We build control panels for diesel gensets, pumps and small propulsion engines on workboats.
We need a panel-mounted controller that starts, stops, watches and protects one engine.

1. Volume: 5,000 a year. It is a mid-priced product; cost matters, but not ahead of reliability.
2. It fits our existing 186 x 141 mm cut-out, which has square corners, in panels 2 to 6 mm thick. No other holes may be drilled.
3. The front covers at most 220 x 170 mm and stands at most 10 mm proud. Everything behind the panel's front face, with wires connected, stays within 45 mm.
4. Mass under 0.8 kg with fixings and connectors, as it often hangs on thin doors.
5. The front is hosed down: IP65. The back sits in a dry cabinet.
6. It lives with engine vibration and 55 °C air.
7. Eleven commands: stop, start, mute, self-check, alarm reset, lamp test, home, event log, up, enter, down. Each moves at least 0.5 mm, needs under 4 N, can be felt through a glove and survives a 10 N push.
8. A graphic display with at least 70 x 38 mm visible, and five status lamps.
9. It runs from the 24 V starting battery and uses under 4 W itself with the engine running.
10. It switches a 14 A starter solenoid and a 5 A fuel solenoid together, and has volt-free contacts for 230 V AC.
11. It takes at least 55 field wires, up to 2.5 mm². A fitter exchanges the unit without undoing a wire.
12. Four sensor inputs can be changed between resistive senders and current transmitters.
13. The enclosure is self-extinguishing, UL 94 V-0.
14. We have our own electronics assembly and test, a small machine shop and a paint line. Regular suppliers cover castings, sheet metal, plastics, rubber, extrusions, turned parts, cables, labels and circuit boards.

**Design reasoning**

## What the cut-out and the hose decide

The body must pass a 186 x 141 mm hole, seal round its square corners and be held without another hole. That leaves clamping from behind. Three loads matter:

- the clamp force on the panel
- a 10 N push on any key
- the pull on the plugs at service

Depth is the scarce dimension: 45 mm must hold the display, the board, the connectors and the bend of the wires.

## Main choices

| Question | Taken | Weighed against it | Why the other loses |
|---|---|---|---|
| Holding | four hooked clips with screws | moulded snap arms | panels vary by 4 mm; the gasket stands only 2.4 mm proud and cannot absorb that |
| Commands | silicone keys on sprung webs | flat membrane over metal domes | domes move a few tenths of a millimetre, short of 0.5 |
| Wires | plugs along two edges, with three ways at one side | plugs along one edge | 55 ways at 5.08 mm need 279 mm; the cut-out is 186 mm wide |
| Wire direction | out sideways | straight back | the plugs end 39 mm behind the panel face, so only 6 mm is left for bending wires |
| Boards | one | a second board for the keys | it adds a connector and more fixings; long key stems do the job |
| Case | moulded plastic | cast aluminium, same walls | front wall and skirt hold about 100 cm³; 1.5 g/cm³ more adds 150 g and gives 0.85 kg |

## Clamping on a thin door

The flange is 197 x 152 mm and 8 mm proud. The body is 184 x 139 mm, 1 mm clear a side. Corners thickened by 0.75 mm centre it within 0.3 to 0.4 mm and give the clips a stronger wall.

The gasket is 7.6 mm deep in a 5.2 mm groove. When the rim meets the panel, the squeeze is 2.4 / 7.6 = 32%, whatever the screw torque. The groove's outer corners are R5, which keeps about 2.5 mm of sponge on the panel beyond a square cut-out corner. A corner concentric with the body (R7.8) would leave 1.4 mm.

Each clip is a steel U with two T-heads. It enters two keyholes, is drawn 5.5 mm rearward and drops 1.2 mm behind ledges, so the screwdriver cannot push it back out. An M3 x 30 screw then presses on the panel. At 0.1 N m above its running torque the force is 0.1 / (0.2 x 0.003) = 170 N. The two necks bear on 2 x 5.5 x 2.7 = 30 mm² of wall, or 5.7 MPa. A nylon patch makes the screw run stiffly and so holds it against vibration.

## Keys that keep water out

The front wall's inner face stands 12.3 mm from the board, because the display needs the depth. The key stems bridge it. Each carries a conductive pill that stops 0.8 mm short of gold contacts on the board. The pill on the board is the end stop, so tolerances cannot leave a pressed contact open. At 10 N the 4 mm pill sees 10 / 12.6 = 0.8 MPa.

Keys and mat are cured into one keypad, so no hole leads through it inside the sealing rings. Rings behind the face press the 2 mm mat by 0.45 mm, or 22%, round every key. The menu keys lie 16.1 mm apart and leave 4.1 mm between them. Two rings need 5.6 mm, so these keys share one. A rigid backing supports the mat, guides the stems and stands on the board. Screws near the keys keep the squeeze even.

## Eleven millimetres for the display

Counted back from the floor of the window seat, the stack is:

- seat 1.8 mm
- cushion 1.4 mm (2 mm foam, squeezed)
- LCD 2.1 mm
- backlight 2.2 mm
- frame floor 1.3 mm
- room for solder joints 2.5 mm

That makes 11.3 mm. The frame is pegged and screwed to the board, so the display can be tested before it meets the case. The window lies 1 mm below the face, on a black adhesive frame that also seals it.

## Sixty-one wires and two kinds of voltage

Eight plug blocks give 31 ways above, 27 below and 3 at the side. The side-entry plugs let wires leave just behind the skirt. The cover steps down 8 mm beside the two rows, so 9.3 mm of each plug can be gripped.

Starter and fuel solenoids draw 19 A through a common terminal, so the 9-way block is a 23 A type; the others are 16 A. A 1.4 mm slot in the board parts the 230 V contacts from the bus terminals in the same block. The slot adds no air: 1 mm pins 5.08 mm apart between centres would leave at most 4.1 mm, and 5.5 mm is asked between fixed 230 V wiring and a bus that can be touched. The bus way beside the slot is therefore empty, without solder pad, pin or clamp. That puts 10.16 mm between centres. Pads and clamps may then be 10.16 - 5.5 = 4.66 mm wide, which they do not reach on a 5.08 mm pitch.

Four jumper caps, each with two positions, set the sensor inputs. The cover therefore snaps on with four latches and needs no screws.

## Materials and processes at 5,000 a year

| Pieces | Material | Process | What it asks of the shape |
|---|---|---|---|
| Housing, cover | PC-ABS V0 | injection moulding, two slides each | even walls, draft, cored rim |
| Mat backing, display frame | PC-ABS V0 | injection moulding, two plates | no undercuts |
| Keys, then mat | silicone | compression moulding, mat cured on to the keys | parting behind the key's collar |
| Contact pills | conductive silicone | die cutting | plain discs |
| Light pipes | acrylic | injection moulding | gate at the shoulder, away from the polished ends |
| Window | hard-coated acrylic, 2 mm | laser cutting | flat, rounded corners |
| Window tape, badge | PET | die cutting | no thin webs |
| Display cushion | foam | die cutting | no thin webs |
| Gasket | closed-cell sponge rubber | compression moulding | flash at the foot, off the sealing nose |
| Clips | DC01 steel, 2 mm, zinc plated | progressive die, drilled and tapped | bend radius of one thickness |
| Board | FR4, 2 mm, four layers | etched, drilled, gold plated | no joints under the feet of backing or frame |

Bought parts, besides the board's components, are the 132 x 64 LCD, backlight, headers and plugs, jumpers, 21 thread-forming screws and four clip screws.

## Order of assembly

1. Solder the headers to the board and set the jumper caps. Fit the display frame, backlight and LCD.
2. Fit light pipes, cushion, tape, badge and window to the housing.
3. Lay in the keypad, then the backing.
4. Screw the board down with 19 screws, which squeezes the mat.
5. Snap on the cover; fit plugs and gasket.
6. On site, pass the body through the panel, hook in the clips and tighten their screws.

## Check against the brief

| Need | Verdict |
|---|---|
| 1 Volume and cost | processes suit 5,000 a year; not costed |
| 2 Cut-out and panel | 0.3 mm a side at the tightest place as drawn; moulding and cut-out tolerances must be set against it; the 30 mm screws reach 2 to 6 mm panels |
| 3 Space | met: 197 x 152 mm, 8 mm proud, 39 mm behind (220 x 170, 10 and 45 allowed) |
| 4 Mass | met by estimate: 0.70 kg of 0.8 |
| 5 IP65 front | to be tested; gasket 32%, mat 22% before face and board give |
| 6 Vibration, 55 °C | to be tested; 3 W / (0.030 m² x 10 W/m²K) = 10 K rise through the front alone |
| 7 Keys | travel 0.8 mm as drawn for 0.5, tolerances still to be added up; force estimated at 2.4 to 2.9 N for 4; feel and 10 N push to be tested |
| 8 Display, lamps | met: 79 x 43.5 mm for 70 x 38, five lamps |
| 9 Own power | estimated 3 W of 4; open, as more closed relays raise it (see below) |
| 10 Switching | terminal block 23 A for 19 A, but its derating at 55 °C must be got from the maker; 230 V air gap met, over 5.5 mm across the empty way; track heating and 230 V insulation to be tested |
| 11 Wires | met: 61 ways for 55, on plugs that keep their wires; that their clamps take 2.5 mm² has to be confirmed; one bus signal still lacks its way (step 1) |
| 12 Sensor inputs | met: four jumper caps for four inputs; safe access open (step 2) |
| 13 Self-extinguishing | missed: housing and cover are V0 resin, but the acrylic window is not, nor are the silicone keys rated (step 3) |
| 14 Making | met: assembly in house, pieces of kinds your suppliers cover |

Weak spots; all but the torn web stay open and must be settled before release:

- The clip wall is plastic. I estimate that it starts to yield at about 0.4 N m, and a clip with all the load on one leg at 0.13 N m. A hand screwdriver can reach both, so the fitting sheet must give 0.1 N m above the screw's running torque. That does not prevent overtightening: the keyholes need steel inserts or a thicker wall, sized for creep at 55 °C too.
- With all relays closed at once, consumption rises to an estimated 5 W. If that can happen with the engine running, it misses 4 W, and relays with less holding power are needed.
- The heavy outputs share one 23 A terminal, so they cannot all carry full current together. An overload would heat it, so the fitting sheet asks for a 20 A fuse in its feed, above the solenoids' 19 A. A blown fuse may stop the engine. The buyer has to say whether it may; if not, the fuel output needs its own feed terminal.
- One torn web means a new keypad.
- Changing a sensor type means opening the case, where 230 V tracks may be live (step 2).

Next steps, none of them in the model below yet; all three hold up its release:

1. Find a place among the 61 ways for the signal that the empty bus way would have carried, and lay its track.
2. Lock the cover until the 230 V plug is out. A tab under that plug would hold one long edge only: with the latches pressed, the other edge could still swing up. A hold for that edge, or a way to reach the jumper caps from outside, has to be worked out.
3. Make window and light pipes of polycarbonate rated V-0 at their thickness, and the keypad of V-0 silicone; hard coat and cutting have to be priced. Clear sheet often reaches V-0 only at 3 mm, so a 2 mm grade has to be found first.

design.py (build123d, millimetres) builds the pieces and their assembly, and ends with product, the parts list, where each made piece names the folder of its shop programs. Its other words: bodies: what moves as one, the first standing still; joins: how the copies of a body hold; joints: a tree, each at 0 in the pose drawn; after: joints that move first; stops: copies that meet at the end of a range; cables: drawn only; order: each copy with the way it comes from, and how far; show: about six seconds of the product at work; stands: false if it is held, hung or bolted down; mounted: what a wall, door or bench holds; part_of: the larger machine; yearly: how many are made in a year; spec: the ratings, loads, sizes and flows of such a product; tools: tool points with their payload; harnesses: wires and cables with their ends, holds and runs, cut to length.

FILE: design.py
"""Panel-mounted marine diesel engine controller."""
from math import atan, degrees

from build123d import *


# Case, seen from the front: x right, y up, z toward the operator from the back of the flange
WIDTH, HEIGHT, DEPTH, CORNER = 197, 152, 47, 7.5
BEZEL, BEZEL_DRAFT, RIM_HEIGHT, RIM_SLOPE = 8, 1.5, 1.2, 25
RIM, RIM_ROUND, FIELD_R = 5.8, 2.5, 3
WALL, RIB, ROOT_R, DRAFT = 2.2, 1.3, 0.6, 0.6
BODY_W, BODY_H, BODY_R, BODY_T, SKIRT = 184, 139, 3.5, 2.4, 27.5  # enters the 186 x 141 cut-out
GROOVE_W, GROOVE_R, GROOVE_DEPTH, GASKET_PROUD, GASKET_GRIP, GASKET_ROUND = 4.3, 5, 5.2, 2.4, 0.2, 0.8
FIELD = BEZEL - RIM_HEIGHT
INSIDE = FIELD - WALL
BROW_X, BROW_DROP = -24.5, 10
BADGE_AT, BADGE_W, BADGE_H, BADGE_R, BADGE_T = (-58.4, 67), 59.5, 7.6, 1.2, 0.5
SEAT_PLAY, GLUE_PLAY = 0.6, 0.3

# Window and display
DISPLAY_Y, VIEW_W, VIEW_H, VIEW_R = 24.4, 79, 43.5, 1
WINDOW_AT, WINDOW_W, WINDOW_H, WINDOW_R = (-16.1, DISPLAY_Y), 122, 54.4, 2.3
BEVEL_W, BEVEL_DEPTH = 1.3, 1
WINDOW_T, TAPE_T, SEAT_T = 2, 0.2, 1.8
CUSHION_T, CUSHION_GAP, CUSHION_WEB = 2, 1.4, 3.1
LCD_W, LCD_H, LCD_T, LCD_LEDGE, BACKLIGHT_T = 88, 51, 2.1, 5, 2.2
FRAME_H, FRAME_WALL, FRAME_FLOOR, FRAME_LIP, RIBBON_X, LEADS_X = 6, 1.2, 1.3, 4.8, 0.25, -14
SEAT = FIELD - BEVEL_DEPTH - WINDOW_T - TAPE_T
LCD_Z = SEAT - SEAT_T - CUSHION_GAP - LCD_T
BACKLIGHT_Z = LCD_Z - BACKLIGHT_T
FRAME_Z = BACKLIGHT_Z - FRAME_FLOOR
LCD_Y = DISPLAY_Y - LCD_LEDGE / 2

# Keys and lamps
LARGE, SMALL, KEY_ROUND, KEY_PITCH, KEY_ROW = 14, 12, 0.7, 28, -54
PAGE_X, PAGE_Y = 31.5, -17.5
MENU_X, MENU_STAGGER, MENU_PITCH = 73.3, 4, 14
ROW_KEYS = [(KEY_PITCH * (i - 2.5), KEY_ROW) for i in range(6)]
PAGE_KEYS = [(side * PAGE_X, PAGE_Y) for side in (-1, 1)]
MENU_KEYS = [(MENU_X + dx * MENU_STAGGER, DISPLAY_Y + dy * MENU_PITCH) for dx, dy in ((-1, 1), (1, 0), (-1, -1))]
KEYS = ROW_KEYS + PAGE_KEYS + MENU_KEYS
KEY_SIZES = {LARGE: ROW_KEYS, SMALL: PAGE_KEYS + MENU_KEYS}
TILE_W, TILE_H, TILE_Y, TILE_R, TILE_DEPTH, TILE_SLOPE, MENU_W, MENU_H = 23.6, 27.5, -50.8, 1.6, 0.5, 40, 26.5, 48.5
KEY_PLAY, COLLAR, COLLAR_T, STEM_D, TRAVEL, PILL_D, PILL_T, PILL_PROUD = 0.2, 0.5, 0.6, 5.6, 0.8, 4, 0.5, 0.2
MAT_T, MAT_SQUEEZE, MAT_ARM, HUB_T, HUB_BORE, WEB_RISE, WEB_H, PRELOAD = 2, 0.45, 12, 1.35, 7, 1.1, 0.5, 0.45
HUB_OUT, SEAL_IN, SEAL_OUT, BACKING_OUT, MAT_OUT = 0.6, 1.8, 2.8, 3.4, 3.8  # from a key's edge
BACKING_T, GUIDE_D, GUIDE_L, FOOT_D, TUBE_T, TUBE_DRAFT = 2, 6.2, 5, 10.8, 1.2, 1
KEY_Z = INSIDE - COLLAR_T
MAT_Z = KEY_Z + PRELOAD - WEB_RISE - MAT_T  # the sealing rings sink the webs' roots and take up part of the preload
LAMP_D = 3
PIPE_D, PIPE_NOSE, PIPE_BODY, PIPE_WELL = 4, 1.7, 8, 4
KEY_LAMPS = [(ROW_KEYS[i][0] - 7, KEY_ROW + 12.5) for i in (0, 2, 3)]
WINDOW_LAMPS = [(-58.6, DISPLAY_Y + side * 12.5) for side in (1, -1)]
LAMPS = KEY_LAMPS + WINDOW_LAMPS
PIPE_SEATS = {INSIDE: KEY_LAMPS, SEAT - SEAT_T: WINDOW_LAMPS}
MAT_ARMS = PAGE_KEYS + MENU_KEYS[-1:]
POST_D, POST_AT = 2.6, (MENU_X - MENU_STAGGER, -3.5)

# Board
BOARD_W, BOARD_H, BOARD_R, BOARD_T, BOARD_Z = 178.6, 133.6, 2, 2, -7.7
ROW_SCREWS = [(i * KEY_PITCH, KEY_ROW) for i in range(-3, 4)]  # screws near every key keep the mat squeezed
PAGE_SCREWS = [(x + dx, y + dy) for dx, dy in ((0, -13.5), (12, 6)) for x, y in PAGE_KEYS]
MENU_SCREWS = [(83, 42), (83, 7), (58, 17)]
GUSSET_TIP, GUSSET_T, GUSSET_H = (66.5, 27), 1.1, 9
TOP_SCREWS = [(x, 54.8) for x in (-84, -60, -9, 29, 84)]  # hold the upper headers against unplugging
BOARD_SCREWS = ROW_SCREWS + PAGE_SCREWS + MENU_SCREWS + TOP_SCREWS
FRAME_SCREWS = [(side * 48, 8) for side in (-1, 1)]
FRAME_PEGS = [(side * 42.5, 7.5) for side in (-1, 1)]
FRAME_FOOT_Y, PEG_D, PEG_L, PEG_HOLE = 31, 1.8, 1.7, 2.2
BOSS_D, PILOT_D, PILOT_SUNK, SCREW_HOLE, SCREW_HEAD = 6.2, 2.3, 0.5, 3.2, 5.5
BOARD_BACK = BOARD_Z - BOARD_T
PILL_Z = BOARD_Z + TRAVEL

# Fixing clips
CLIP_T, CLIP_W, CLIP_L, CLIP_LEG, CLIP_NECK, NECK_L, HEAD_W, HEAD_L = 2, 5.8, 14.5, 11, 5.5, 3.1, 12, 2
CLIP_Y, CLIP_Z, CLIP_DRAW, CLIP_DROP, SLOT_PLAY, SLOT_RAMP, SLOT_R = 58.8, -30, 5.5, 1.2, 0.4, 2, 0.3
PAD_W, PAD_H, PAD_DEPTH, PAD_RETURN, PAD_ROOT, CENTRING = 20, 34, 36, 5, 2, 0.75
CLIP_THREAD, CLIP_SCREW, PANEL_T = 3, 30, 3
PAD_X, PAD_Y, PAD_Z = BODY_W / 2 + CENTRING, (BODY_H - PAD_H) / 2 + CENTRING, BOARD_Z - 1
SEAT_X = PAD_X - 0.1
CLIP_X = SEAT_X + CLIP_W / 2

# Cover and terminals, seen from behind: z from the back of the board
COVER_W, COVER_H, COVER_DEPTH, COVER_T, COVER_R, COVER_ROUND, COVER_DRAFT = 179, 106.8, 28, 2, 7, 3, 1
STEP_W, STEP_DEPTH, STEP_R = 12, 8, 4  # finger room beside the plugs
LABEL_W, LABEL_H, LABEL_DEPTH = 40, 22, 0.3
BAY_X, BAY_H, BAY_FLOOR, BAY_R, BAY_DRAFT = 55, 34, 12, 2, 5
LATCH_Y, LATCH_W, LATCH_L, CATCH_Z, CATCH_PLAY, SLIT_W = 30, 8, 23.5, 4.5, 0.1, 2
BARB_H, BARB_OUT, BARB_LAND = 4, 1.7, 0.8
PROP_Y, PROP_Z, PROP_W, PROP_OUT = 43, 14.5, 3, 0.35
NOTCH_W, NOTCH_H, RIM_LIFT = 6.5, 2.8, 0.6
PITCH, PIN_D, PIN_HOLE, HEADER_W, HEADER_H, PIN_INSET = 5.08, 1, 1.4, 8.6, 12, 3.8  # 5.08 pluggable terminals
PIN_TAIL, PLUG_W, NOSE_W, NOSE_L, CODE_W = 3.5, 12.6, 5.4, 8, 1.2
TERMINAL_ROW = 62.9
BLOCKS = {"9 way": (9, -63.2, TERMINAL_ROW, 180), "10 way": (10, -11.8, TERMINAL_ROW, 180),
          "10 way B": (10, 42.2, TERMINAL_ROW, 180), "3 way": (3, 78.4, TERMINAL_ROW, 180),
          "11 way": (11, -53.2, -TERMINAL_ROW, 0), "12 way": (12, 9.8, -TERMINAL_ROW, 0),
          "4 way": (4, 74, -TERMINAL_ROW, 0), "3 way B": (3, 81, 0, 90)}
CREEP_X, CREEP_W, CREEP_L = BLOCKS["10 way B"][1] + 2 * PITCH, 1.4, 12  # slot between 250 V contacts and bus
EMPTY_WAYS = {(10, -1): 2}  # by ways and coding: the bus way beside that slot has no hole, pin or clamp
JUMPER_PITCH, JUMPER_PIN, JUMPER_HOLE, JUMPER_TAIL, CAP_H = 2.54, 0.7, 1, 3, 6  # 2.54 pin headers
RESISTANCE_JUMPERS, CURRENT_JUMPERS = ([(BLOCKS["11 way"][1] + i * PITCH, y) for i in range(4)] for y in (-30.7, -37.3))
JUMPERS = RESISTANCE_JUMPERS + CURRENT_JUMPERS

FRONT = Pos(0, 0, HEIGHT / 2) * Rot(90, 0, 0)
REAR = FRONT * Pos(0, 0, BOARD_BACK) * Rot(0, 180, 0)
ON_FLOOR = (Align.CENTER, Align.CENTER, Align.MIN)
level = Plane.XY.offset


def coding(name):
    return -1 if name.endswith("B") else 1


def way_places(ways, code):
    """The ways of a terminal block that are in use."""
    return [(PITCH * (i - (ways - 1) / 2), 0) for i in range(ways) if i != EMPTY_WAYS.get((ways, code))]


def body_outline(grow=0, mode=Mode.ADD):
    RectangleRounded(BODY_W + 2 * grow, BODY_H + 2 * grow, BODY_R + grow, mode=mode)


def corner_outlines(grow=0, mode=Mode.ADD):
    with GridLocations(2 * PAD_X - PAD_W, 2 * PAD_Y, 2, 2):
        RectangleRounded(PAD_W + 2 * grow, PAD_H + 2 * grow, BODY_R + grow, mode=mode)


def groove_outline(grow=0):
    """Its tight corners keep the gasket on the panel round a square-cornered cut-out."""
    RectangleRounded(BODY_W + 2 * (GROOVE_W + grow), BODY_H + 2 * (GROOVE_W + grow), GROOVE_R + grow)


def window_outline(grow=0):
    RectangleRounded(WINDOW_W + 2 * grow, WINDOW_H + 2 * grow, WINDOW_R + grow)


def view_outline(grow=0, mode=Mode.ADD):
    with Locations((0, DISPLAY_Y)):
        RectangleRounded(VIEW_W + 2 * grow, VIEW_H + 2 * grow, VIEW_R + grow, mode=mode)


def key_circles(grow, mode=Mode.ADD):
    for d, places in KEY_SIZES.items():
        with Locations(places):
            Circle(d / 2 + grow, mode=mode)


def keypad_outline(grow, play):
    """A pad round each key and strips that link them, with holes for the bosses and the post."""
    with BuildSketch() as outline:
        key_circles(grow)
        with Locations((0, KEY_ROW)):
            Rectangle(5 * KEY_PITCH, MAT_ARM)
        for x, y in MAT_ARMS:
            with Locations((x, (y + KEY_ROW) / 2)):
                Rectangle(MAT_ARM, y - KEY_ROW)
        with Locations(POST_AT):
            Circle(POST_D / 2 + play, mode=Mode.SUBTRACT)
        with Locations(BOARD_SCREWS):
            Circle(BOSS_D / 2 + play, mode=Mode.SUBTRACT)
    return outline.sketch


def keyhole():
    """A window for a clip's head, ramps into the neck's track, and a pocket whose ledge keeps the seated clip from sliding back."""
    neck, head, leg = (CLIP_NECK + SLOT_PLAY) / 2, (HEAD_W + SLOT_PLAY) / 2, CLIP_T + SLOT_PLAY
    sill = CLIP_DRAW - SLOT_PLAY / 2
    with BuildSketch() as slot:
        Polygon((-neck - CLIP_DROP, 0), (neck, 0), (neck, sill - SLOT_RAMP), (head, sill), (head, sill + leg), (-head, sill + leg),
                (-head, sill), (-neck, sill - SLOT_RAMP), (-neck, leg), (-neck - CLIP_DROP, leg), align=None)
        fillet(slot.vertices(), SLOT_R)
    return slot.sketch


def body_hollow():
    with BuildPart() as hollow:
        with BuildSketch(level(INSIDE)):
            body_outline(-BODY_T)
        extrude(amount=-INSIDE - PAD_DEPTH - 2, taper=-DRAFT)
        fillet(hollow.edges().group_by(Axis.Z)[-1], ROOT_R)
    return hollow.part


def make_housing():
    clip_slot = keyhole()
    with BuildPart() as housing:
        with BuildSketch():
            RectangleRounded(WIDTH, HEIGHT, CORNER)
        extrude(amount=BEZEL, taper=BEZEL_DRAFT)
        fillet(housing.edges().group_by(Axis.Z)[-1], RIM_ROUND)
        with BuildSketch(level(BEZEL)) as field:  # sunken field, with a brow for the badge
            x, y = WIDTH / 2 - RIM, HEIGHT / 2 - RIM
            Polygon((-x, -y), (x, -y), (x, y), (BROW_X + BROW_DROP, y), (BROW_X, y - BROW_DROP), (-x, y - BROW_DROP), align=None)
            fillet(field.vertices(), FIELD_R)
        extrude(amount=-RIM_HEIGHT, taper=RIM_SLOPE, mode=Mode.SUBTRACT)
        with BuildSketch(level(BEZEL)), Locations(BADGE_AT):
            RectangleRounded(BADGE_W + SEAT_PLAY, BADGE_H + SEAT_PLAY, BADGE_R + SEAT_PLAY / 2)
        extrude(amount=-BADGE_T, mode=Mode.SUBTRACT)
        with BuildSketch(level(FIELD)):  # shallow tiles round the keys
            with Locations([(x, TILE_Y) for x, _ in ROW_KEYS]):
                RectangleRounded(TILE_W, TILE_H, TILE_R)
            with Locations((MENU_X, DISPLAY_Y)):
                RectangleRounded(MENU_W, MENU_H, TILE_R)
        extrude(amount=-TILE_DEPTH, taper=TILE_SLOPE, mode=Mode.SUBTRACT)

        with BuildSketch():  # gasket groove, which also cores out the rim
            groove_outline()
        extrude(amount=GROOVE_DEPTH, taper=DRAFT, mode=Mode.SUBTRACT)
        with BuildSketch(level(GROOVE_DEPTH)):
            body_outline()
        extrude(amount=-GROOVE_DEPTH - PAD_DEPTH, taper=DRAFT)
        with BuildPart():  # thick corners carry the clips and centre the body in the cut-out
            with BuildSketch(level(GROOVE_DEPTH)):
                corner_outlines()
            extrude(amount=-GROOVE_DEPTH - PAD_DEPTH, taper=DRAFT)
            with BuildSketch(level(PAD_Z)), GridLocations(2 * SEAT_X - WALL, 2 * PAD_Y, 2, 2):
                Rectangle(WALL, PAD_H - 2 * BODY_R + 1)  # seats without draft, formed by the slides
            extrude(amount=-PAD_DEPTH - PAD_Z)
        add(body_hollow(), mode=Mode.SUBTRACT)
        for plane, width in ((Plane.XZ, BODY_W - 2 * PAD_RETURN), (Plane.YZ, BODY_H - 2 * (PAD_H - BODY_R))):
            with BuildSketch(plane) as gap, Locations((0, -SKIRT)):  # between the corners, wires leave over the skirt
                Trapezoid(width, PAD_DEPTH - SKIRT + 1, 90 - BEZEL_DRAFT, align=(Align.CENTER, Align.MAX))
                fillet(gap.vertices().group_by(Axis.Y)[-1], PAD_ROOT)
            extrude(amount=WIDTH / 2, both=True, mode=Mode.SUBTRACT)

        with BuildSketch(level(INSIDE)):  # bosses, post and ribs that carry the board and place the mat
            with Locations(BOARD_SCREWS):
                Circle(BOSS_D / 2)
            with Locations(POST_AT):
                Circle(POST_D / 2)
            with GridLocations(KEY_PITCH, BOARD_H - 1, 7, 2):
                Rectangle(RIB, 2.4)
            with GridLocations(BOARD_W - 2, 24, 2, 4):
                Rectangle(4, RIB)
        extrude(amount=BOARD_Z - INSIDE, taper=DRAFT)
        with BuildSketch(level(INSIDE)):  # a gusset from the nearest boss holds the face down between the menu keys
            SlotCenterPoint((Vector(MENU_SCREWS[-1]) + Vector(GUSSET_TIP)) / 2, GUSSET_TIP, GUSSET_T)
        extrude(amount=-GUSSET_H, taper=DRAFT)
        with BuildSketch(level(INSIDE)), Locations(WINDOW_AT):  # window seat with its bevel
            window_outline(SEAT_T)
        extrude(amount=SEAT - SEAT_T - INSIDE, taper=DRAFT)
        for rise, taper in ((BEVEL_DEPTH, -degrees(atan(BEVEL_W / BEVEL_DEPTH))), (-WINDOW_T - TAPE_T, DRAFT)):
            with BuildSketch(level(FIELD - BEVEL_DEPTH)), Locations(WINDOW_AT):
                window_outline(SEAT_PLAY / 2)
            extrude(amount=rise, taper=taper, mode=Mode.SUBTRACT)
        with BuildSketch(level(INSIDE + PILOT_SUNK)), Locations(BOARD_SCREWS):  # cored on into the wall, against sink marks
            Circle(PILOT_D / 2 - 0.1)
        extrude(amount=BOARD_Z - INSIDE - PILOT_SUNK, taper=-DRAFT, mode=Mode.SUBTRACT)

        with BuildSketch(level(INSIDE)):  # rings squeeze the mat round each key; the menu keys share one
            key_circles(SEAL_OUT)
            key_circles(SEAL_IN, Mode.SUBTRACT)
            for a, b in zip(MENU_KEYS, MENU_KEYS[1:]):
                SlotCenterPoint((Vector(a) + Vector(b)) / 2, b, SMALL / 2, mode=Mode.SUBTRACT)
        extrude(amount=MAT_Z + MAT_T - MAT_SQUEEZE - INSIDE)
        for grow, taper, mode in ((RIB, DRAFT, Mode.ADD), (0, -DRAFT, Mode.SUBTRACT)):  # light wells
            for z, places in PIPE_SEATS.items():
                with BuildSketch(level(z)), Locations(places):
                    Circle((PIPE_D + GLUE_PLAY) / 2 + grow)
                extrude(amount=-PIPE_WELL, taper=taper, mode=mode)
        with BuildSketch(level(BEZEL)):
            key_circles(KEY_PLAY)
            with Locations(LAMPS):
                Circle((LAMP_D + GLUE_PLAY) / 2)
            view_outline()
        extrude(amount=-BEZEL, mode=Mode.SUBTRACT)

        with BuildSketch(Plane.YZ.offset(WIDTH / 2)):  # a keyhole for each leg of a clip, windows for the cover's latches
            with Locations([(side * CLIP_Y + CLIP_DROP / 2, CLIP_Z + leg) for side in (1, -1) for leg in (0, CLIP_L - CLIP_T)]):
                add(clip_slot)
            with Locations([(side * LATCH_Y, BOARD_BACK - CATCH_Z - CATCH_PLAY) for side in (1, -1)]):
                Rectangle(LATCH_W + SLOT_PLAY, BARB_H + SLOT_PLAY, align=(Align.CENTER, Align.MIN))
        slots = extrude(amount=(BOARD_W - WIDTH) / 2, mode=Mode.SUBTRACT)
        mirror(slots, Plane.YZ, mode=Mode.SUBTRACT)
    return housing.part


def cover_form(inset):
    """The solid outside of the cover or, one wall further in, its hollow."""
    with BuildPart() as form:
        for height, radius, depth in ((COVER_H, COVER_R, COVER_DEPTH - STEP_DEPTH), (COVER_H - 2 * STEP_W, STEP_R, COVER_DEPTH)):
            with BuildPart() as tier:
                with BuildSketch():
                    RectangleRounded(COVER_W - 2 * inset, height - 2 * inset, radius - inset)
                extrude(amount=depth - inset, taper=COVER_DRAFT)
                fillet(tier.edges().group_by(Axis.Z)[-1], COVER_ROUND - inset)
        with BuildSketch(level(BAY_FLOOR - inset)), Locations((COVER_W / 2, 0)):  # bay for the serial terminal
            RectangleRounded(COVER_W - 2 * (BAY_X - inset), BAY_H + 2 * inset, BAY_R + inset)
        extrude(amount=COVER_DEPTH, taper=-BAY_DRAFT, mode=Mode.SUBTRACT)
    return form.part


def cover_hollow():
    """The hollow, with the long rims lifted clear of the tracks and notched over the board's screws."""
    hollow = cover_form(COVER_T)
    with BuildPart() as notched:
        add(hollow)
        with BuildSketch():
            Rectangle(COVER_W - 2 * COVER_R, COVER_H + 2 * COVER_T)
        extrude(amount=RIM_LIFT)
        with BuildSketch(), Locations([(-x, y) for x, y in ROW_SCREWS + TOP_SCREWS]):
            Rectangle(NOTCH_W, 2 * NOTCH_W)
        extrude(amount=NOTCH_H, taper=COVER_DRAFT)
    return notched.part


def make_cover():
    outside, hollow = cover_form(0), cover_hollow()
    with BuildPart() as cover:
        add(outside)
        add(hollow, mode=Mode.SUBTRACT)
        with BuildSketch(level(COVER_DEPTH)):  # seat of the rating label
            RectangleRounded(LABEL_W, LABEL_H, BADGE_R)
        extrude(amount=-LABEL_DEPTH, mode=Mode.SUBTRACT)
        ways, x, y, _ = BLOCKS["3 way B"]
        with Locations((x + PIN_INSET - PLUG_W / 2, y, BAY_FLOOR)):
            Box(PLUG_W + 1, ways * PITCH + 3, 3 * COVER_T, mode=Mode.SUBTRACT)

        with BuildSketch(Plane.YZ.offset(COVER_W / 2)), GridLocations(2 * LATCH_Y, 0, 2, 1):  # slits free the latch arms
            with GridLocations(LATCH_W + SLIT_W, 0, 2, 1):
                SlotOverall(2 * LATCH_L, SLIT_W, rotation=90)
        slits = extrude(amount=-2 * COVER_T, mode=Mode.SUBTRACT)
        mirror(slits, Plane.YZ, mode=Mode.SUBTRACT)
        with BuildSketch(Plane.XZ.offset(LATCH_Y), Plane.XZ.offset(-LATCH_Y)):  # barbs with square backs
            with Locations((COVER_W / 2, CATCH_Z)):
                Polygon((-0.2, 0), (-0.2, -BARB_H), (BARB_OUT, -BARB_LAND), (BARB_OUT, 0), align=None)
            mirror(about=Plane.YZ)
        extrude(amount=LATCH_W / 2, both=True)
        with BuildSketch(Plane.XZ.offset(PROP_Y), Plane.XZ.offset(-PROP_Y)):  # lands on which the clips draw the skirt tight
            with Locations((COVER_W / 2, PROP_Z)):
                Polygon((-0.5, -5), (PROP_OUT, -2), (PROP_OUT, 2), (-0.5, 2), align=None)
            mirror(about=Plane.YZ)
        extrude(amount=PROP_W / 2, both=True)
    return cover.part


def make_window():
    with BuildPart() as window:
        with BuildSketch():
            window_outline()
        extrude(amount=WINDOW_T)
    return window.part


def make_window_tape():
    with BuildPart() as tape:
        with BuildSketch():
            window_outline()
            with Locations(-Vector(WINDOW_AT)):
                view_outline(mode=Mode.SUBTRACT)
                with Locations(WINDOW_LAMPS):
                    Circle((LAMP_D + SEAT_PLAY) / 2, mode=Mode.SUBTRACT)
        extrude(amount=TAPE_T)
    return tape.part


def make_badge():
    with BuildPart() as badge:
        with BuildSketch():
            RectangleRounded(BADGE_W, BADGE_H, BADGE_R)
        extrude(amount=BADGE_T)
    return badge.part


def make_key(d):
    with BuildPart() as key:
        with BuildSketch():
            Circle(d / 2)
        extrude(amount=BEZEL - KEY_Z, taper=DRAFT)
        fillet(key.edges().sort_by(Axis.Z)[-1], KEY_ROUND)
        Cylinder(d / 2 + COLLAR, COLLAR_T, align=ON_FLOOR)  # at rest the collar shuts the gap in the face
        with BuildSketch():  # stem, with a pocket for the pill
            Circle(STEM_D / 2)
        extrude(amount=PILL_Z + PILL_PROUD - KEY_Z)
        with Locations((0, 0, PILL_Z - KEY_Z)):
            Cylinder(PILL_D / 2, PILL_T, align=ON_FLOOR, mode=Mode.SUBTRACT)
    return key.part


def dome(d, inset=0):
    """The solid outside of a key's conical web or, lower down, its hollow."""
    hub, foot = d / 2 + HUB_OUT, d / 2 + SEAL_IN
    with BuildPart(mode=Mode.PRIVATE) as cone:
        with BuildSketch(Plane.XZ):
            Polygon((0, 0), (foot, 0), (foot, MAT_T - inset), (hub, MAT_T + WEB_RISE - inset), (0, MAT_T + WEB_RISE - inset), align=None)
        revolve(axis=Axis.Z)
    return [Pos(at) * cone.part for at in KEY_SIZES[d]]


def make_key_mat():
    outline = keypad_outline(MAT_OUT, 0)
    with BuildPart() as mat:
        extrude(outline, MAT_T)
        for d in KEY_SIZES:
            add(dome(d))
            add(dome(d, WEB_H), mode=Mode.SUBTRACT)
        with BuildSketch(level(MAT_T + WEB_RISE)):  # hubs, cured on to the backs of the keys
            key_circles(HUB_OUT)
        extrude(amount=-HUB_T)
        with Locations(KEYS):
            Hole(HUB_BORE / 2)
    return mat.part


def make_mat_backing():
    outline = keypad_outline(BACKING_OUT, 0.1)
    with BuildPart() as backing:
        extrude(outline, -BACKING_T)
        for bore, top, length in ((FOOT_D, -BACKING_T, MAT_Z - BOARD_Z), (GUIDE_D, 0, GUIDE_L)):  # feet on the board, guides for the stems
            with BuildSketch(level(-BACKING_T)), Locations(KEYS):
                Circle(bore / 2 + TUBE_T)
            extrude(amount=BACKING_T - length, taper=TUBE_DRAFT)
            with BuildSketch(level(top)), Locations(KEYS):
                Circle(bore / 2)
            extrude(amount=-length, taper=-TUBE_DRAFT, mode=Mode.SUBTRACT)
    return backing.part


def make_pill():
    with BuildPart() as pill:
        Cylinder(PILL_D / 2, PILL_T, align=ON_FLOOR)
    return pill.part


def make_light_pipe():
    with BuildPart() as pipe:
        with BuildSketch():
            Circle(PIPE_D / 2)
        extrude(amount=-PIPE_BODY, taper=DRAFT)
        Cylinder(LAMP_D / 2, PIPE_NOSE, align=ON_FLOOR)
        fillet(pipe.edges().sort_by(Axis.Z)[-1], 0.2)
    return pipe.part


def make_cushion():
    with BuildPart() as cushion:
        with BuildSketch(), Locations((0, -DISPLAY_Y)):
            view_outline(SEAT_PLAY + CUSHION_WEB)
            view_outline(SEAT_PLAY, Mode.SUBTRACT)
        extrude(amount=CUSHION_T)
    return cushion.part


def make_display_frame():
    w, h = LCD_W + SEAT_PLAY, LCD_H + LCD_LEDGE + SEAT_PLAY
    screws = [(x, y - LCD_Y) for x, y in FRAME_SCREWS]
    with BuildPart() as frame:
        with BuildSketch():
            RectangleRounded(w + 2 * FRAME_WALL, h + 2 * FRAME_WALL, FRAME_WALL)
            SlotCenterPoint((0, screws[0][1]), screws[0], BOSS_D)
        extrude(amount=FRAME_H, taper=DRAFT)
        with BuildSketch():  # feet lift it clear of the relays' leads
            with Locations(screws):
                Circle(BOSS_D / 2)
            with Locations((0, FRAME_FOOT_Y - LCD_Y)), GridLocations(w - 2, 0, 2, 1):
                SlotOverall(5, FRAME_WALL, rotation=90)
        extrude(amount=BOARD_Z - FRAME_Z, taper=DRAFT)
        with BuildSketch(), Locations((0, -LCD_Y)), Locations(FRAME_PEGS):  # pegs place it on the board
            Circle(PEG_D / 2)
        extrude(amount=BOARD_Z - FRAME_Z - PEG_L, taper=DRAFT)
        chamfer(frame.edges().group_by(Axis.Z)[0], 0.3)
        with BuildSketch(level(FRAME_FLOOR)):  # pocket, with a gap for ribbon and leads
            Rectangle(w, h)
            with Locations((LEADS_X / 2, -h / 2)):
                Rectangle(12 - LEADS_X, 4 * FRAME_WALL)
        extrude(amount=FRAME_H, taper=-DRAFT, mode=Mode.SUBTRACT)
        with BuildSketch():
            RectangleRounded(w - 2 * FRAME_LIP, h - 2 * FRAME_LIP, 3)
            with Locations(screws):
                Circle(PILOT_D / 2 - 0.05)
        extrude(amount=FRAME_H, both=True, taper=-DRAFT, mode=Mode.SUBTRACT)
    return frame.part


def make_lcd():
    with BuildPart() as lcd:
        Box(LCD_W, LCD_H + LCD_LEDGE, LCD_T / 2, align=ON_FLOOR)
        with Locations((0, LCD_LEDGE / 2)):
            Box(LCD_W, LCD_H, LCD_T, align=ON_FLOOR)
    return lcd.part


def make_backlight():
    with BuildPart() as backlight:
        Box(LCD_W, LCD_H + LCD_LEDGE, BACKLIGHT_T, align=ON_FLOOR)
    return backlight.part


def make_gasket():
    with BuildPart() as gasket:
        with BuildSketch():  # tight in its groove; the panel squeezes it by a third, flush with the rim
            groove_outline(GASKET_GRIP)
            body_outline(-GASKET_GRIP, Mode.SUBTRACT)
            corner_outlines(-GASKET_GRIP, Mode.SUBTRACT)
        extrude(amount=-GROOVE_DEPTH - GASKET_PROUD)
        fillet(gasket.edges().group_by(Axis.Z)[0], GASKET_ROUND)
    return gasket.part


def make_board():
    with BuildPart() as board:
        with BuildSketch():
            RectangleRounded(BOARD_W, BOARD_H, BOARD_R)
            with Locations([(-x, y) for x, y in BOARD_SCREWS + FRAME_SCREWS]):
                Circle(SCREW_HOLE / 2, mode=Mode.SUBTRACT)
            with Locations([(-x, y) for x, y in FRAME_PEGS]):
                Circle(PEG_HOLE / 2, mode=Mode.SUBTRACT)
            with Locations((CREEP_X, BOARD_H / 2)):
                SlotOverall(2 * CREEP_L, CREEP_W, rotation=90, mode=Mode.SUBTRACT)
            with Locations(JUMPERS), GridLocations(0, JUMPER_PITCH, 1, 2):
                Circle(JUMPER_HOLE / 2, mode=Mode.SUBTRACT)
            for name, (ways, x, y, angle) in BLOCKS.items():
                with Locations(Location((x, y), angle)), Locations(way_places(ways, coding(name))):
                    Circle(PIN_HOLE / 2, mode=Mode.SUBTRACT)
        extrude(amount=BOARD_T)
    return board.part


def make_header(ways, code):
    with BuildPart() as header:
        with Locations((0, HEADER_W / 2 - PIN_INSET)):
            Box(ways * PITCH + 2, HEADER_W, HEADER_H, align=ON_FLOOR)
        with Locations((0, 0, HEADER_H)):
            Box(ways * PITCH + 0.2, NOSE_W + 0.2, 2 * NOSE_L + 1, mode=Mode.SUBTRACT)
        with Locations((code * PITCH / 2, NOSE_W / 2)):  # coding rib
            Box(CODE_W, 2 * CODE_W, HEADER_H, align=ON_FLOOR)
        with BuildSketch(level(-PIN_TAIL)), Locations(way_places(ways, code)):
            Circle(PIN_D / 2)
        extrude(amount=PIN_TAIL + HEADER_H - 1)
    return header.part


def make_plug(ways, code):
    height, middle = DEPTH - BEZEL + BOARD_BACK - HEADER_H, PLUG_W / 2 - PIN_INSET
    with BuildPart() as plug:
        with Locations((0, middle)):
            Box(ways * PITCH, PLUG_W, height, align=ON_FLOOR)
        chamfer(plug.edges().filter_by(Axis.X).group_by(Axis.Z)[-1], 2)
        with BuildSketch():  # nose, whose sprung sockets grip the pins
            Rectangle(ways * PITCH, NOSE_W)
            with Locations((code * PITCH / 2, NOSE_W / 2)):  # coding groove
                Rectangle(CODE_W + 0.4, 2 * CODE_W + 0.4, mode=Mode.SUBTRACT)
            with GridLocations(PITCH, 0, ways, 1):
                Circle((PIN_D - 0.04) / 2, mode=Mode.SUBTRACT)
        extrude(amount=-NOSE_L)
        with Locations(way_places(ways, code)):
            with Locations((0, -PIN_INSET, height / 2)):  # wire entries
                Box(3, 14, 3.6, mode=Mode.SUBTRACT)
            with Locations((0, middle, height)):  # sunken, slotted clamp screws
                Cylinder(2, 3, mode=Mode.SUBTRACT)
                Box(3.6, 0.7, 4.6, rotation=(0, 0, 45), mode=Mode.SUBTRACT)
    return plug.part


def make_jumper_header():
    with BuildPart() as header:
        Box(JUMPER_PITCH, 2 * JUMPER_PITCH, JUMPER_PITCH, align=ON_FLOOR)
        with BuildSketch(level(-JUMPER_TAIL)), GridLocations(0, JUMPER_PITCH, 1, 2):
            Circle(JUMPER_PIN / 2)
        extrude(amount=JUMPER_TAIL + JUMPER_PITCH + CAP_H)
    return header.part


def make_jumper_cap():
    with BuildPart() as cap:
        Box(JUMPER_PITCH, 2 * JUMPER_PITCH, CAP_H, align=ON_FLOOR)
        with GridLocations(0, JUMPER_PITCH, 1, 2):
            Hole((JUMPER_PIN - 0.04) / 2)
    return cap.part


def make_clip():
    with BuildPart() as clip:
        with BuildSketch(Plane.YZ):  # a U of strip
            with Locations((-HEAD_W / 2, CLIP_L / 2)):
                for inset, mode in ((0, Mode.ADD), (CLIP_T, Mode.SUBTRACT)):
                    RectangleRounded(2 * (CLIP_LEG - inset) + HEAD_W, CLIP_L - 2 * inset, 2 * CLIP_T - inset, mode=mode)
                Rectangle(2 * CLIP_LEG, CLIP_L, align=(Align.MIN, Align.CENTER), mode=Mode.INTERSECT)
        extrude(amount=CLIP_W / 2, both=True)
        with BuildSketch(level(0), level(CLIP_L - CLIP_T)), Locations((-CLIP_W / 2, 0)):  # T-heads behind the housing's wall
            Rectangle(NECK_L, CLIP_NECK, align=(Align.MAX, Align.CENTER))
            with Locations((-NECK_L, 0)):
                Rectangle(HEAD_L, HEAD_W, align=(Align.MAX, Align.CENTER))
        extrude(amount=CLIP_T)
        Hole(CLIP_THREAD / 2)  # both legs, tapped in one pass
    return clip.part


def make_screw(d, length, head):
    with BuildPart() as screw:
        Cylinder(head / 2, 2.4, align=ON_FLOOR)
        fillet(screw.edges().sort_by(Axis.Z)[-1], 1.1)
        with Locations((0, 0, -length)):
            Cylinder(d / 2, length, align=ON_FLOOR)
        with Locations((0, 0, 2.4)), PolarLocations(0, 2, angular_range=180):
            Box(2.8, 0.7, 2.6, mode=Mode.SUBTRACT)
    return screw.part


def terminal(make, name, z=0):
    ways, x, y, angle = BLOCKS[name]
    return REAR * Pos(x, y, z) * Rot(0, 0, angle) * make(ways, coding(name))


CLIPS = [FRONT * Pos(0, -CLIP_DROP / 2) * Rot(0, 0, turn) * Pos(CLIP_X, side * CLIP_Y) for turn in (0, 180) for side in (1, -1)]

if __name__ == "__main__":
    large_key, small_key, pill, pipe, clip = make_key(LARGE), make_key(SMALL), make_pill(), make_light_pipe(), make_clip()
    board_screw, clip_screw = make_screw(2.9, 9.5, SCREW_HEAD), make_screw(CLIP_THREAD, CLIP_SCREW, 5.6)
    jumper_header, jumper_cap = make_jumper_header(), make_jumper_cap()
    assembly = Compound(children=[
        FRONT * make_housing(),  # Housing-1
        REAR * make_cover(),  # Cover-1
        FRONT * Pos(*WINDOW_AT, SEAT) * make_window_tape(),  # Window tape-1
        FRONT * Pos(*WINDOW_AT, SEAT + TAPE_T) * make_window(),  # Window-1
        FRONT * Pos(*BADGE_AT, BEZEL - BADGE_T) * make_badge(),  # Badge-1
        FRONT * Pos(*ROW_KEYS[0], KEY_Z) * large_key,  # Stop key-1
        FRONT * Pos(*ROW_KEYS[1], KEY_Z) * large_key,  # Start key-1
        *[FRONT * Pos(*at, KEY_Z) * large_key for at in ROW_KEYS[2:]],  # Function key
        *[FRONT * Pos(*at, KEY_Z) * small_key for at in PAGE_KEYS],  # Page key
        *[FRONT * Pos(*at, KEY_Z) * small_key for at in MENU_KEYS],  # Menu key
        FRONT * Pos(0, 0, MAT_Z) * make_key_mat(),  # Key mat-1
        FRONT * Pos(0, 0, MAT_Z) * make_mat_backing(),  # Mat backing-1
        *[FRONT * Pos(*at, PILL_Z) * pill for at in KEYS],  # Contact pill
        *[FRONT * Pos(*at, INSIDE) * pipe for at in KEY_LAMPS],  # Key light pipe
        *[FRONT * Pos(*at, SEAT - SEAT_T) * pipe for at in WINDOW_LAMPS],  # Window light pipe
        FRONT * Pos(0, DISPLAY_Y, SEAT - SEAT_T - CUSHION_T) * make_cushion(),  # Display cushion-1
        FRONT * Pos(0, LCD_Y, LCD_Z) * make_lcd(),  # LCD-1
        FRONT * Pos(0, LCD_Y, BACKLIGHT_Z) * make_backlight(),  # Backlight-1
        FRONT * Pos(0, LCD_Y, FRAME_Z) * make_display_frame(),  # Display frame-1
        REAR * Pos(0, 0, -BOARD_T) * make_board(),  # Main board-1
        *[REAR * Pos(-x, y) * board_screw for x, y in FRAME_SCREWS + BOARD_SCREWS],  # Board screw
        terminal(make_header, "3 way"),  # Header 3 way-1
        terminal(make_header, "3 way B"),  # Header 3 way B-1
        terminal(make_header, "4 way"),  # Header 4 way-1
        terminal(make_header, "9 way"),  # Header 9 way-1
        terminal(make_header, "10 way"),  # Header 10 way-1
        terminal(make_header, "10 way B"),  # Header 10 way B-1
        terminal(make_header, "11 way"),  # Header 11 way-1
        terminal(make_header, "12 way"),  # Header 12 way-1
        terminal(make_plug, "3 way", HEADER_H),  # Terminal plug 3 way-1
        terminal(make_plug, "3 way B", HEADER_H),  # Terminal plug 3 way B-1
        terminal(make_plug, "4 way", HEADER_H),  # Terminal plug 4 way-1
        terminal(make_plug, "9 way", HEADER_H),  # Terminal plug 9 way-1
        terminal(make_plug, "10 way", HEADER_H),  # Terminal plug 10 way-1
        terminal(make_plug, "10 way B", HEADER_H),  # Terminal plug 10 way B-1
        terminal(make_plug, "11 way", HEADER_H),  # Terminal plug 11 way-1
        terminal(make_plug, "12 way", HEADER_H),  # Terminal plug 12 way-1
        *[REAR * Pos(at) * jumper_header for at in JUMPERS],  # Jumper header
        *[REAR * Pos(*at, JUMPER_PITCH) * jumper_cap for at in RESISTANCE_JUMPERS],  # Jumper cap
        FRONT * Pos(0, 0, GROOVE_DEPTH) * make_gasket(),  # Panel gasket-1
        *[place * Pos(0, 0, CLIP_Z) * clip for place in CLIPS],  # Fixing clip
        *[place * Pos(0, 0, -GASKET_PROUD - PANEL_T - CLIP_SCREW) * Rot(180, 0, 0) * clip_screw for place in CLIPS],  # Clip screw
    ])


def point(x, y, z):
    return list((FRONT * Pos(x, y, z)).position)


def copies(name, count):
    return [f"{name}-{i + 1}" for i in range(count)]


def put(names, side, travel=50):
    return {"put": names, "from": side, "travel": travel}


def made(folder, material, finish):
    return {"folder": folder, "material": material, "finish": finish}


AHEAD, BEHIND, DOWN = [0, -1, 0], [0, 1, 0], [0, 0, -1]
HEADERS, PLUGS = ([f"{kind} {name}-1" for name in BLOCKS] for kind in ("Header", "Terminal plug"))
# The 9-way block is the high-current kind: its common feeds crank and fuel solenoids together
RATINGS = {name: f"{ways} way, {23 if ways == 9 else 16} A 300 V, CTI 600, coding {'B' if name.endswith('B') else 'A'}"
           + (", way 3 left empty" if name == "10 way B" else "") for name, (ways, *_) in BLOCKS.items()}
JUMPER_HEADERS, JUMPER_CAPS = copies("Jumper header", len(JUMPERS)), copies("Jumper cap", len(RESISTANCE_JUMPERS))
KEY_NAMES = ["stop", "start", "mute", "self check", "alarm reset", "lamp test", "home", "event log", "up", "enter", "down"]
KEY_TOPS = ["Stop key-1", "Start key-1"] + copies("Function key", 4) + copies("Page key", 2) + copies("Menu key", 3)
PILLS, PIPES = copies("Contact pill", len(KEYS)), copies("Key light pipe", 3) + copies("Window light pipe", 2)
SCREWS, FIXING_CLIPS, CLIP_SCREWS = copies("Board screw", len(FRAME_SCREWS + BOARD_SCREWS)), copies("Fixing clip", 4), copies("Clip screw", 4)
LCD_EDGE = LCD_Y - (LCD_H + LCD_LEDGE) / 2

product = {
    "name": "Marine engine controller",
    "yearly": 5000,
    "pieces": {
        "Housing": made("housing", "PC-ABS V0", "#353536 plastic"),
        "Cover": made("cover", "PC-ABS V0", "#262626 plastic"),
        "Window": made("window", "acrylic", "clear"),
        "Window tape": made("window_tape", "PET", "#020202 plastic"),  # film with adhesive on both faces
        "Badge": made("badge", "PET", "#dddddd plastic"),
        "Stop key": made("large_key", "silicone", "#f00400 plastic"),
        "Start key": made("large_key", "silicone", "#08f000 plastic"),
        "Function key": made("large_key", "silicone", "white plastic"),
        "Page key": made("small_key", "silicone", "white plastic"),
        "Menu key": made("small_key", "silicone", "#303030 plastic"),
        "Key mat": made("key_mat", "silicone", "light grey rubber"),  # 40 Shore A, with webs 0.4 thick
        "Mat backing": made("mat_backing", "PC-ABS V0", "white plastic"),
        "Contact pill": made("pill", "silicone", "black rubber"),  # carbon-filled conductive grade
        "Key light pipe": made("light_pipe", "acrylic", "#ee2225 plastic"),  # translucent red
        "Window light pipe": made("light_pipe", "acrylic", "white plastic"),  # translucent opal
        "Display cushion": made("cushion", "foam", "black rubber"),
        "Display frame": made("display_frame", "PC-ABS V0", "white plastic"),
        "Main board": made("board", "FR4", "green"),
        "Panel gasket": made("gasket", "foam", "black rubber"),  # closed-cell NBR sponge with a moulded skin
        "Fixing clip": made("clip", "steel DC01", "zinc steel"),
        "LCD": {"bought": "graphic LCD 132 x 64, chip on glass, serial, 3.3 V, 10-way ribbon", "material": "glass", "finish": "#008000 plastic", "grams": 33},
        "Backlight": {"bought": "edge-lit LED backlight 88 x 56, green, 3 V 0.12 W, with leads", "material": "acrylic", "finish": "white plastic", "grams": 15},
        **{f"Header {name}": {"bought": f"upright header for pluggable terminals 5.08, {rating}", "material": "PA6 V0",
                              "finish": "#58b868 plastic", "grams": 0.45 * BLOCKS[name][0]} for name, rating in RATINGS.items()},
        **{f"Terminal plug {name}": {"bought": f"pluggable screw terminal 5.08, side entry, {rating}", "material": "PA6 V0",
                                     "finish": "#70d078 plastic", "grams": 2 * BLOCKS[name][0]} for name, rating in RATINGS.items()},
        "Jumper header": {"bought": "pin header 2.54, 2 way, gold", "material": "PA6 V0", "finish": "black plastic", "grams": 0.1},
        "Jumper cap": {"bought": "jumper cap 2.54, gold", "material": "PA6 V0", "finish": "black plastic", "grams": 0.1},
        "Board screw": {"bought": "TAPPING 2.9x9.5"},
        "Clip screw": {"bought": f"ISO7045 M3x{CLIP_SCREW}"},  # with a nylon locking patch against the engine's shaking
    },
    "bodies": {"case": [], **{name: [top, pill] for name, top, pill in zip(KEY_NAMES, KEY_TOPS, PILLS)}},
    "joins": [
        *[[name, "Housing-1", "glue"] for name in ["Window tape-1", "Badge-1", "Display cushion-1"] + PIPES],
        ["Window-1", "Window tape-1", "glue"], ["Backlight-1", "Display frame-1", "glue"], ["LCD-1", "Backlight-1", "glue"],
        ["Cover-1", "Housing-1", "snap"], ["Panel gasket-1", "Housing-1", "press"],
        *[[top, pill, "overmould"] for top, pill in zip(KEY_TOPS, PILLS)],
        *[[header, "Main board-1", "solder"] for header in HEADERS + JUMPER_HEADERS],
        *[[plug, header, "press"] for plug, header in zip(PLUGS + JUMPER_CAPS, HEADERS + JUMPER_HEADERS)],  # sprung sockets, pulled by hand
    ],
    "joints": [{"name": name, "type": "slide", "on": "case", "moves": name, "at": point(*at, 0), "axis": BEHIND,
                "range": [0, TRAVEL]} for name, at in zip(KEY_NAMES, KEYS)],
    "stops": [{"joint": name, "at": at, "between": pair} for name, top, pill in zip(KEY_NAMES, KEY_TOPS, PILLS)
              for at, pair in ((0, [top, "Housing-1"]), (TRAVEL, [pill, "Main board-1"]))],
    "harnesses": [
        {"name": "Backlight leads", "after": "Backlight-1",
         "ends": {"lamp": {"on": "Backlight-1", "by": "lead", "at": point(LEADS_X, LCD_EDGE, BACKLIGHT_Z + BACKLIGHT_T / 2),
                           "out": DOWN, "row": [1, 0, 0], "pitch": 1.25},
                  "board": {"board": "Main board-1", "ref": "J11"}},
         "runs": [["lamp", 21, "board"]],
         "wires": [["LIGHT_A", "board.1", "lamp.1", "AWG28 red", 0.04], ["LIGHT_K", "board.2", "lamp.2", "AWG28 black", 0.04]]},
        {"name": "Display ribbon", "after": "LCD-1",
         "ends": {"glass": {"on": "LCD-1", "by": "lead", "at": point(RIBBON_X, LCD_EDGE, LCD_Z + LCD_T / 4), "out": DOWN, "row": [1, 0, 0]},
                  "board": {"board": "Main board-1", "ref": "J10"}},
         "runs": [["glass", 19, "board"]],
         "cables": [{"kind": "FFC 10-way 0.5 pitch", "from": "glass", "to": "board", "amps": 0.01}]},
    ],
    "order": [
        {"put": ["Housing-1"]},
        put(PIPES + ["Display cushion-1"], BEHIND),
        put(["Window tape-1", "Badge-1"], AHEAD),
        put(["Window-1"], AHEAD),
        {"group": "keypad", "steps": [  # in the moulds, where each is cured on to the last
            {"put": PILLS}, put(KEY_TOPS, AHEAD), put(["Key mat-1"], BEHIND)]},
        put(["@keypad"], BEHIND),
        put(["Mat backing-1"], BEHIND),
        {"group": "electronics", "steps": [
            {"put": ["Main board-1"]}, put(HEADERS + JUMPER_HEADERS, BEHIND), put(JUMPER_CAPS, BEHIND),
            put(["Display frame-1"], AHEAD), put(SCREWS[:2], BEHIND), put(["Backlight-1"], AHEAD), put(["LCD-1"], AHEAD)]},
        put(["@electronics"], BEHIND),
        put(SCREWS[2:], BEHIND),
        put(["Cover-1"], BEHIND),
        put(PLUGS + ["Panel gasket-1"], BEHIND),
        {"put": FIXING_CLIPS[:2], "path": [[0, 0, CLIP_DROP], [0, -CLIP_DRAW, 0], [20, 0, 0]]},  # on site, once the body is through the panel
        {"put": FIXING_CLIPS[2:], "path": [[0, 0, CLIP_DROP], [0, -CLIP_DRAW, 0], [-20, 0, 0]]},
        put(CLIP_SCREWS, BEHIND),
    ],
    "show": [{"light": True, "seconds": 0.8},
             *[{"move": {name: to}, "seconds": 0.45} for name in ("lamp test", "start", "down", "enter", "home", "stop") for to in (TRAVEL, 0)]],
    "stands": False,
    "mounted": ["Panel gasket-1"] + CLIP_SCREWS,
    "part_of": "engine control panel",
    "spec": {"size": [WIDTH, DEPTH, HEIGHT], "grams": 700, "volts": 24, "amps": 16, "watts": 3, "watts_lost": 3, "cooling": "AN",
             "ip": "IP65",  # from the front only, with the rim drawn on to the panel; the back is open to the cabinet
             "mates": [["Housing-1", "panel cut-out 186 x 141"], *[[header, "pluggable terminal 5.08"] for header in HEADERS]],
             "swap": {"pull": AHEAD, "grip": "Housing-1", "release": "clip screws", "live": False, "tools": True},
             "loads": [{"joint": "stop", "newtons": 10}, {"on": "Fixing clip-1", "newtons": 170, "way": BEHIND}]},  # 0.1 N m on its screw
}
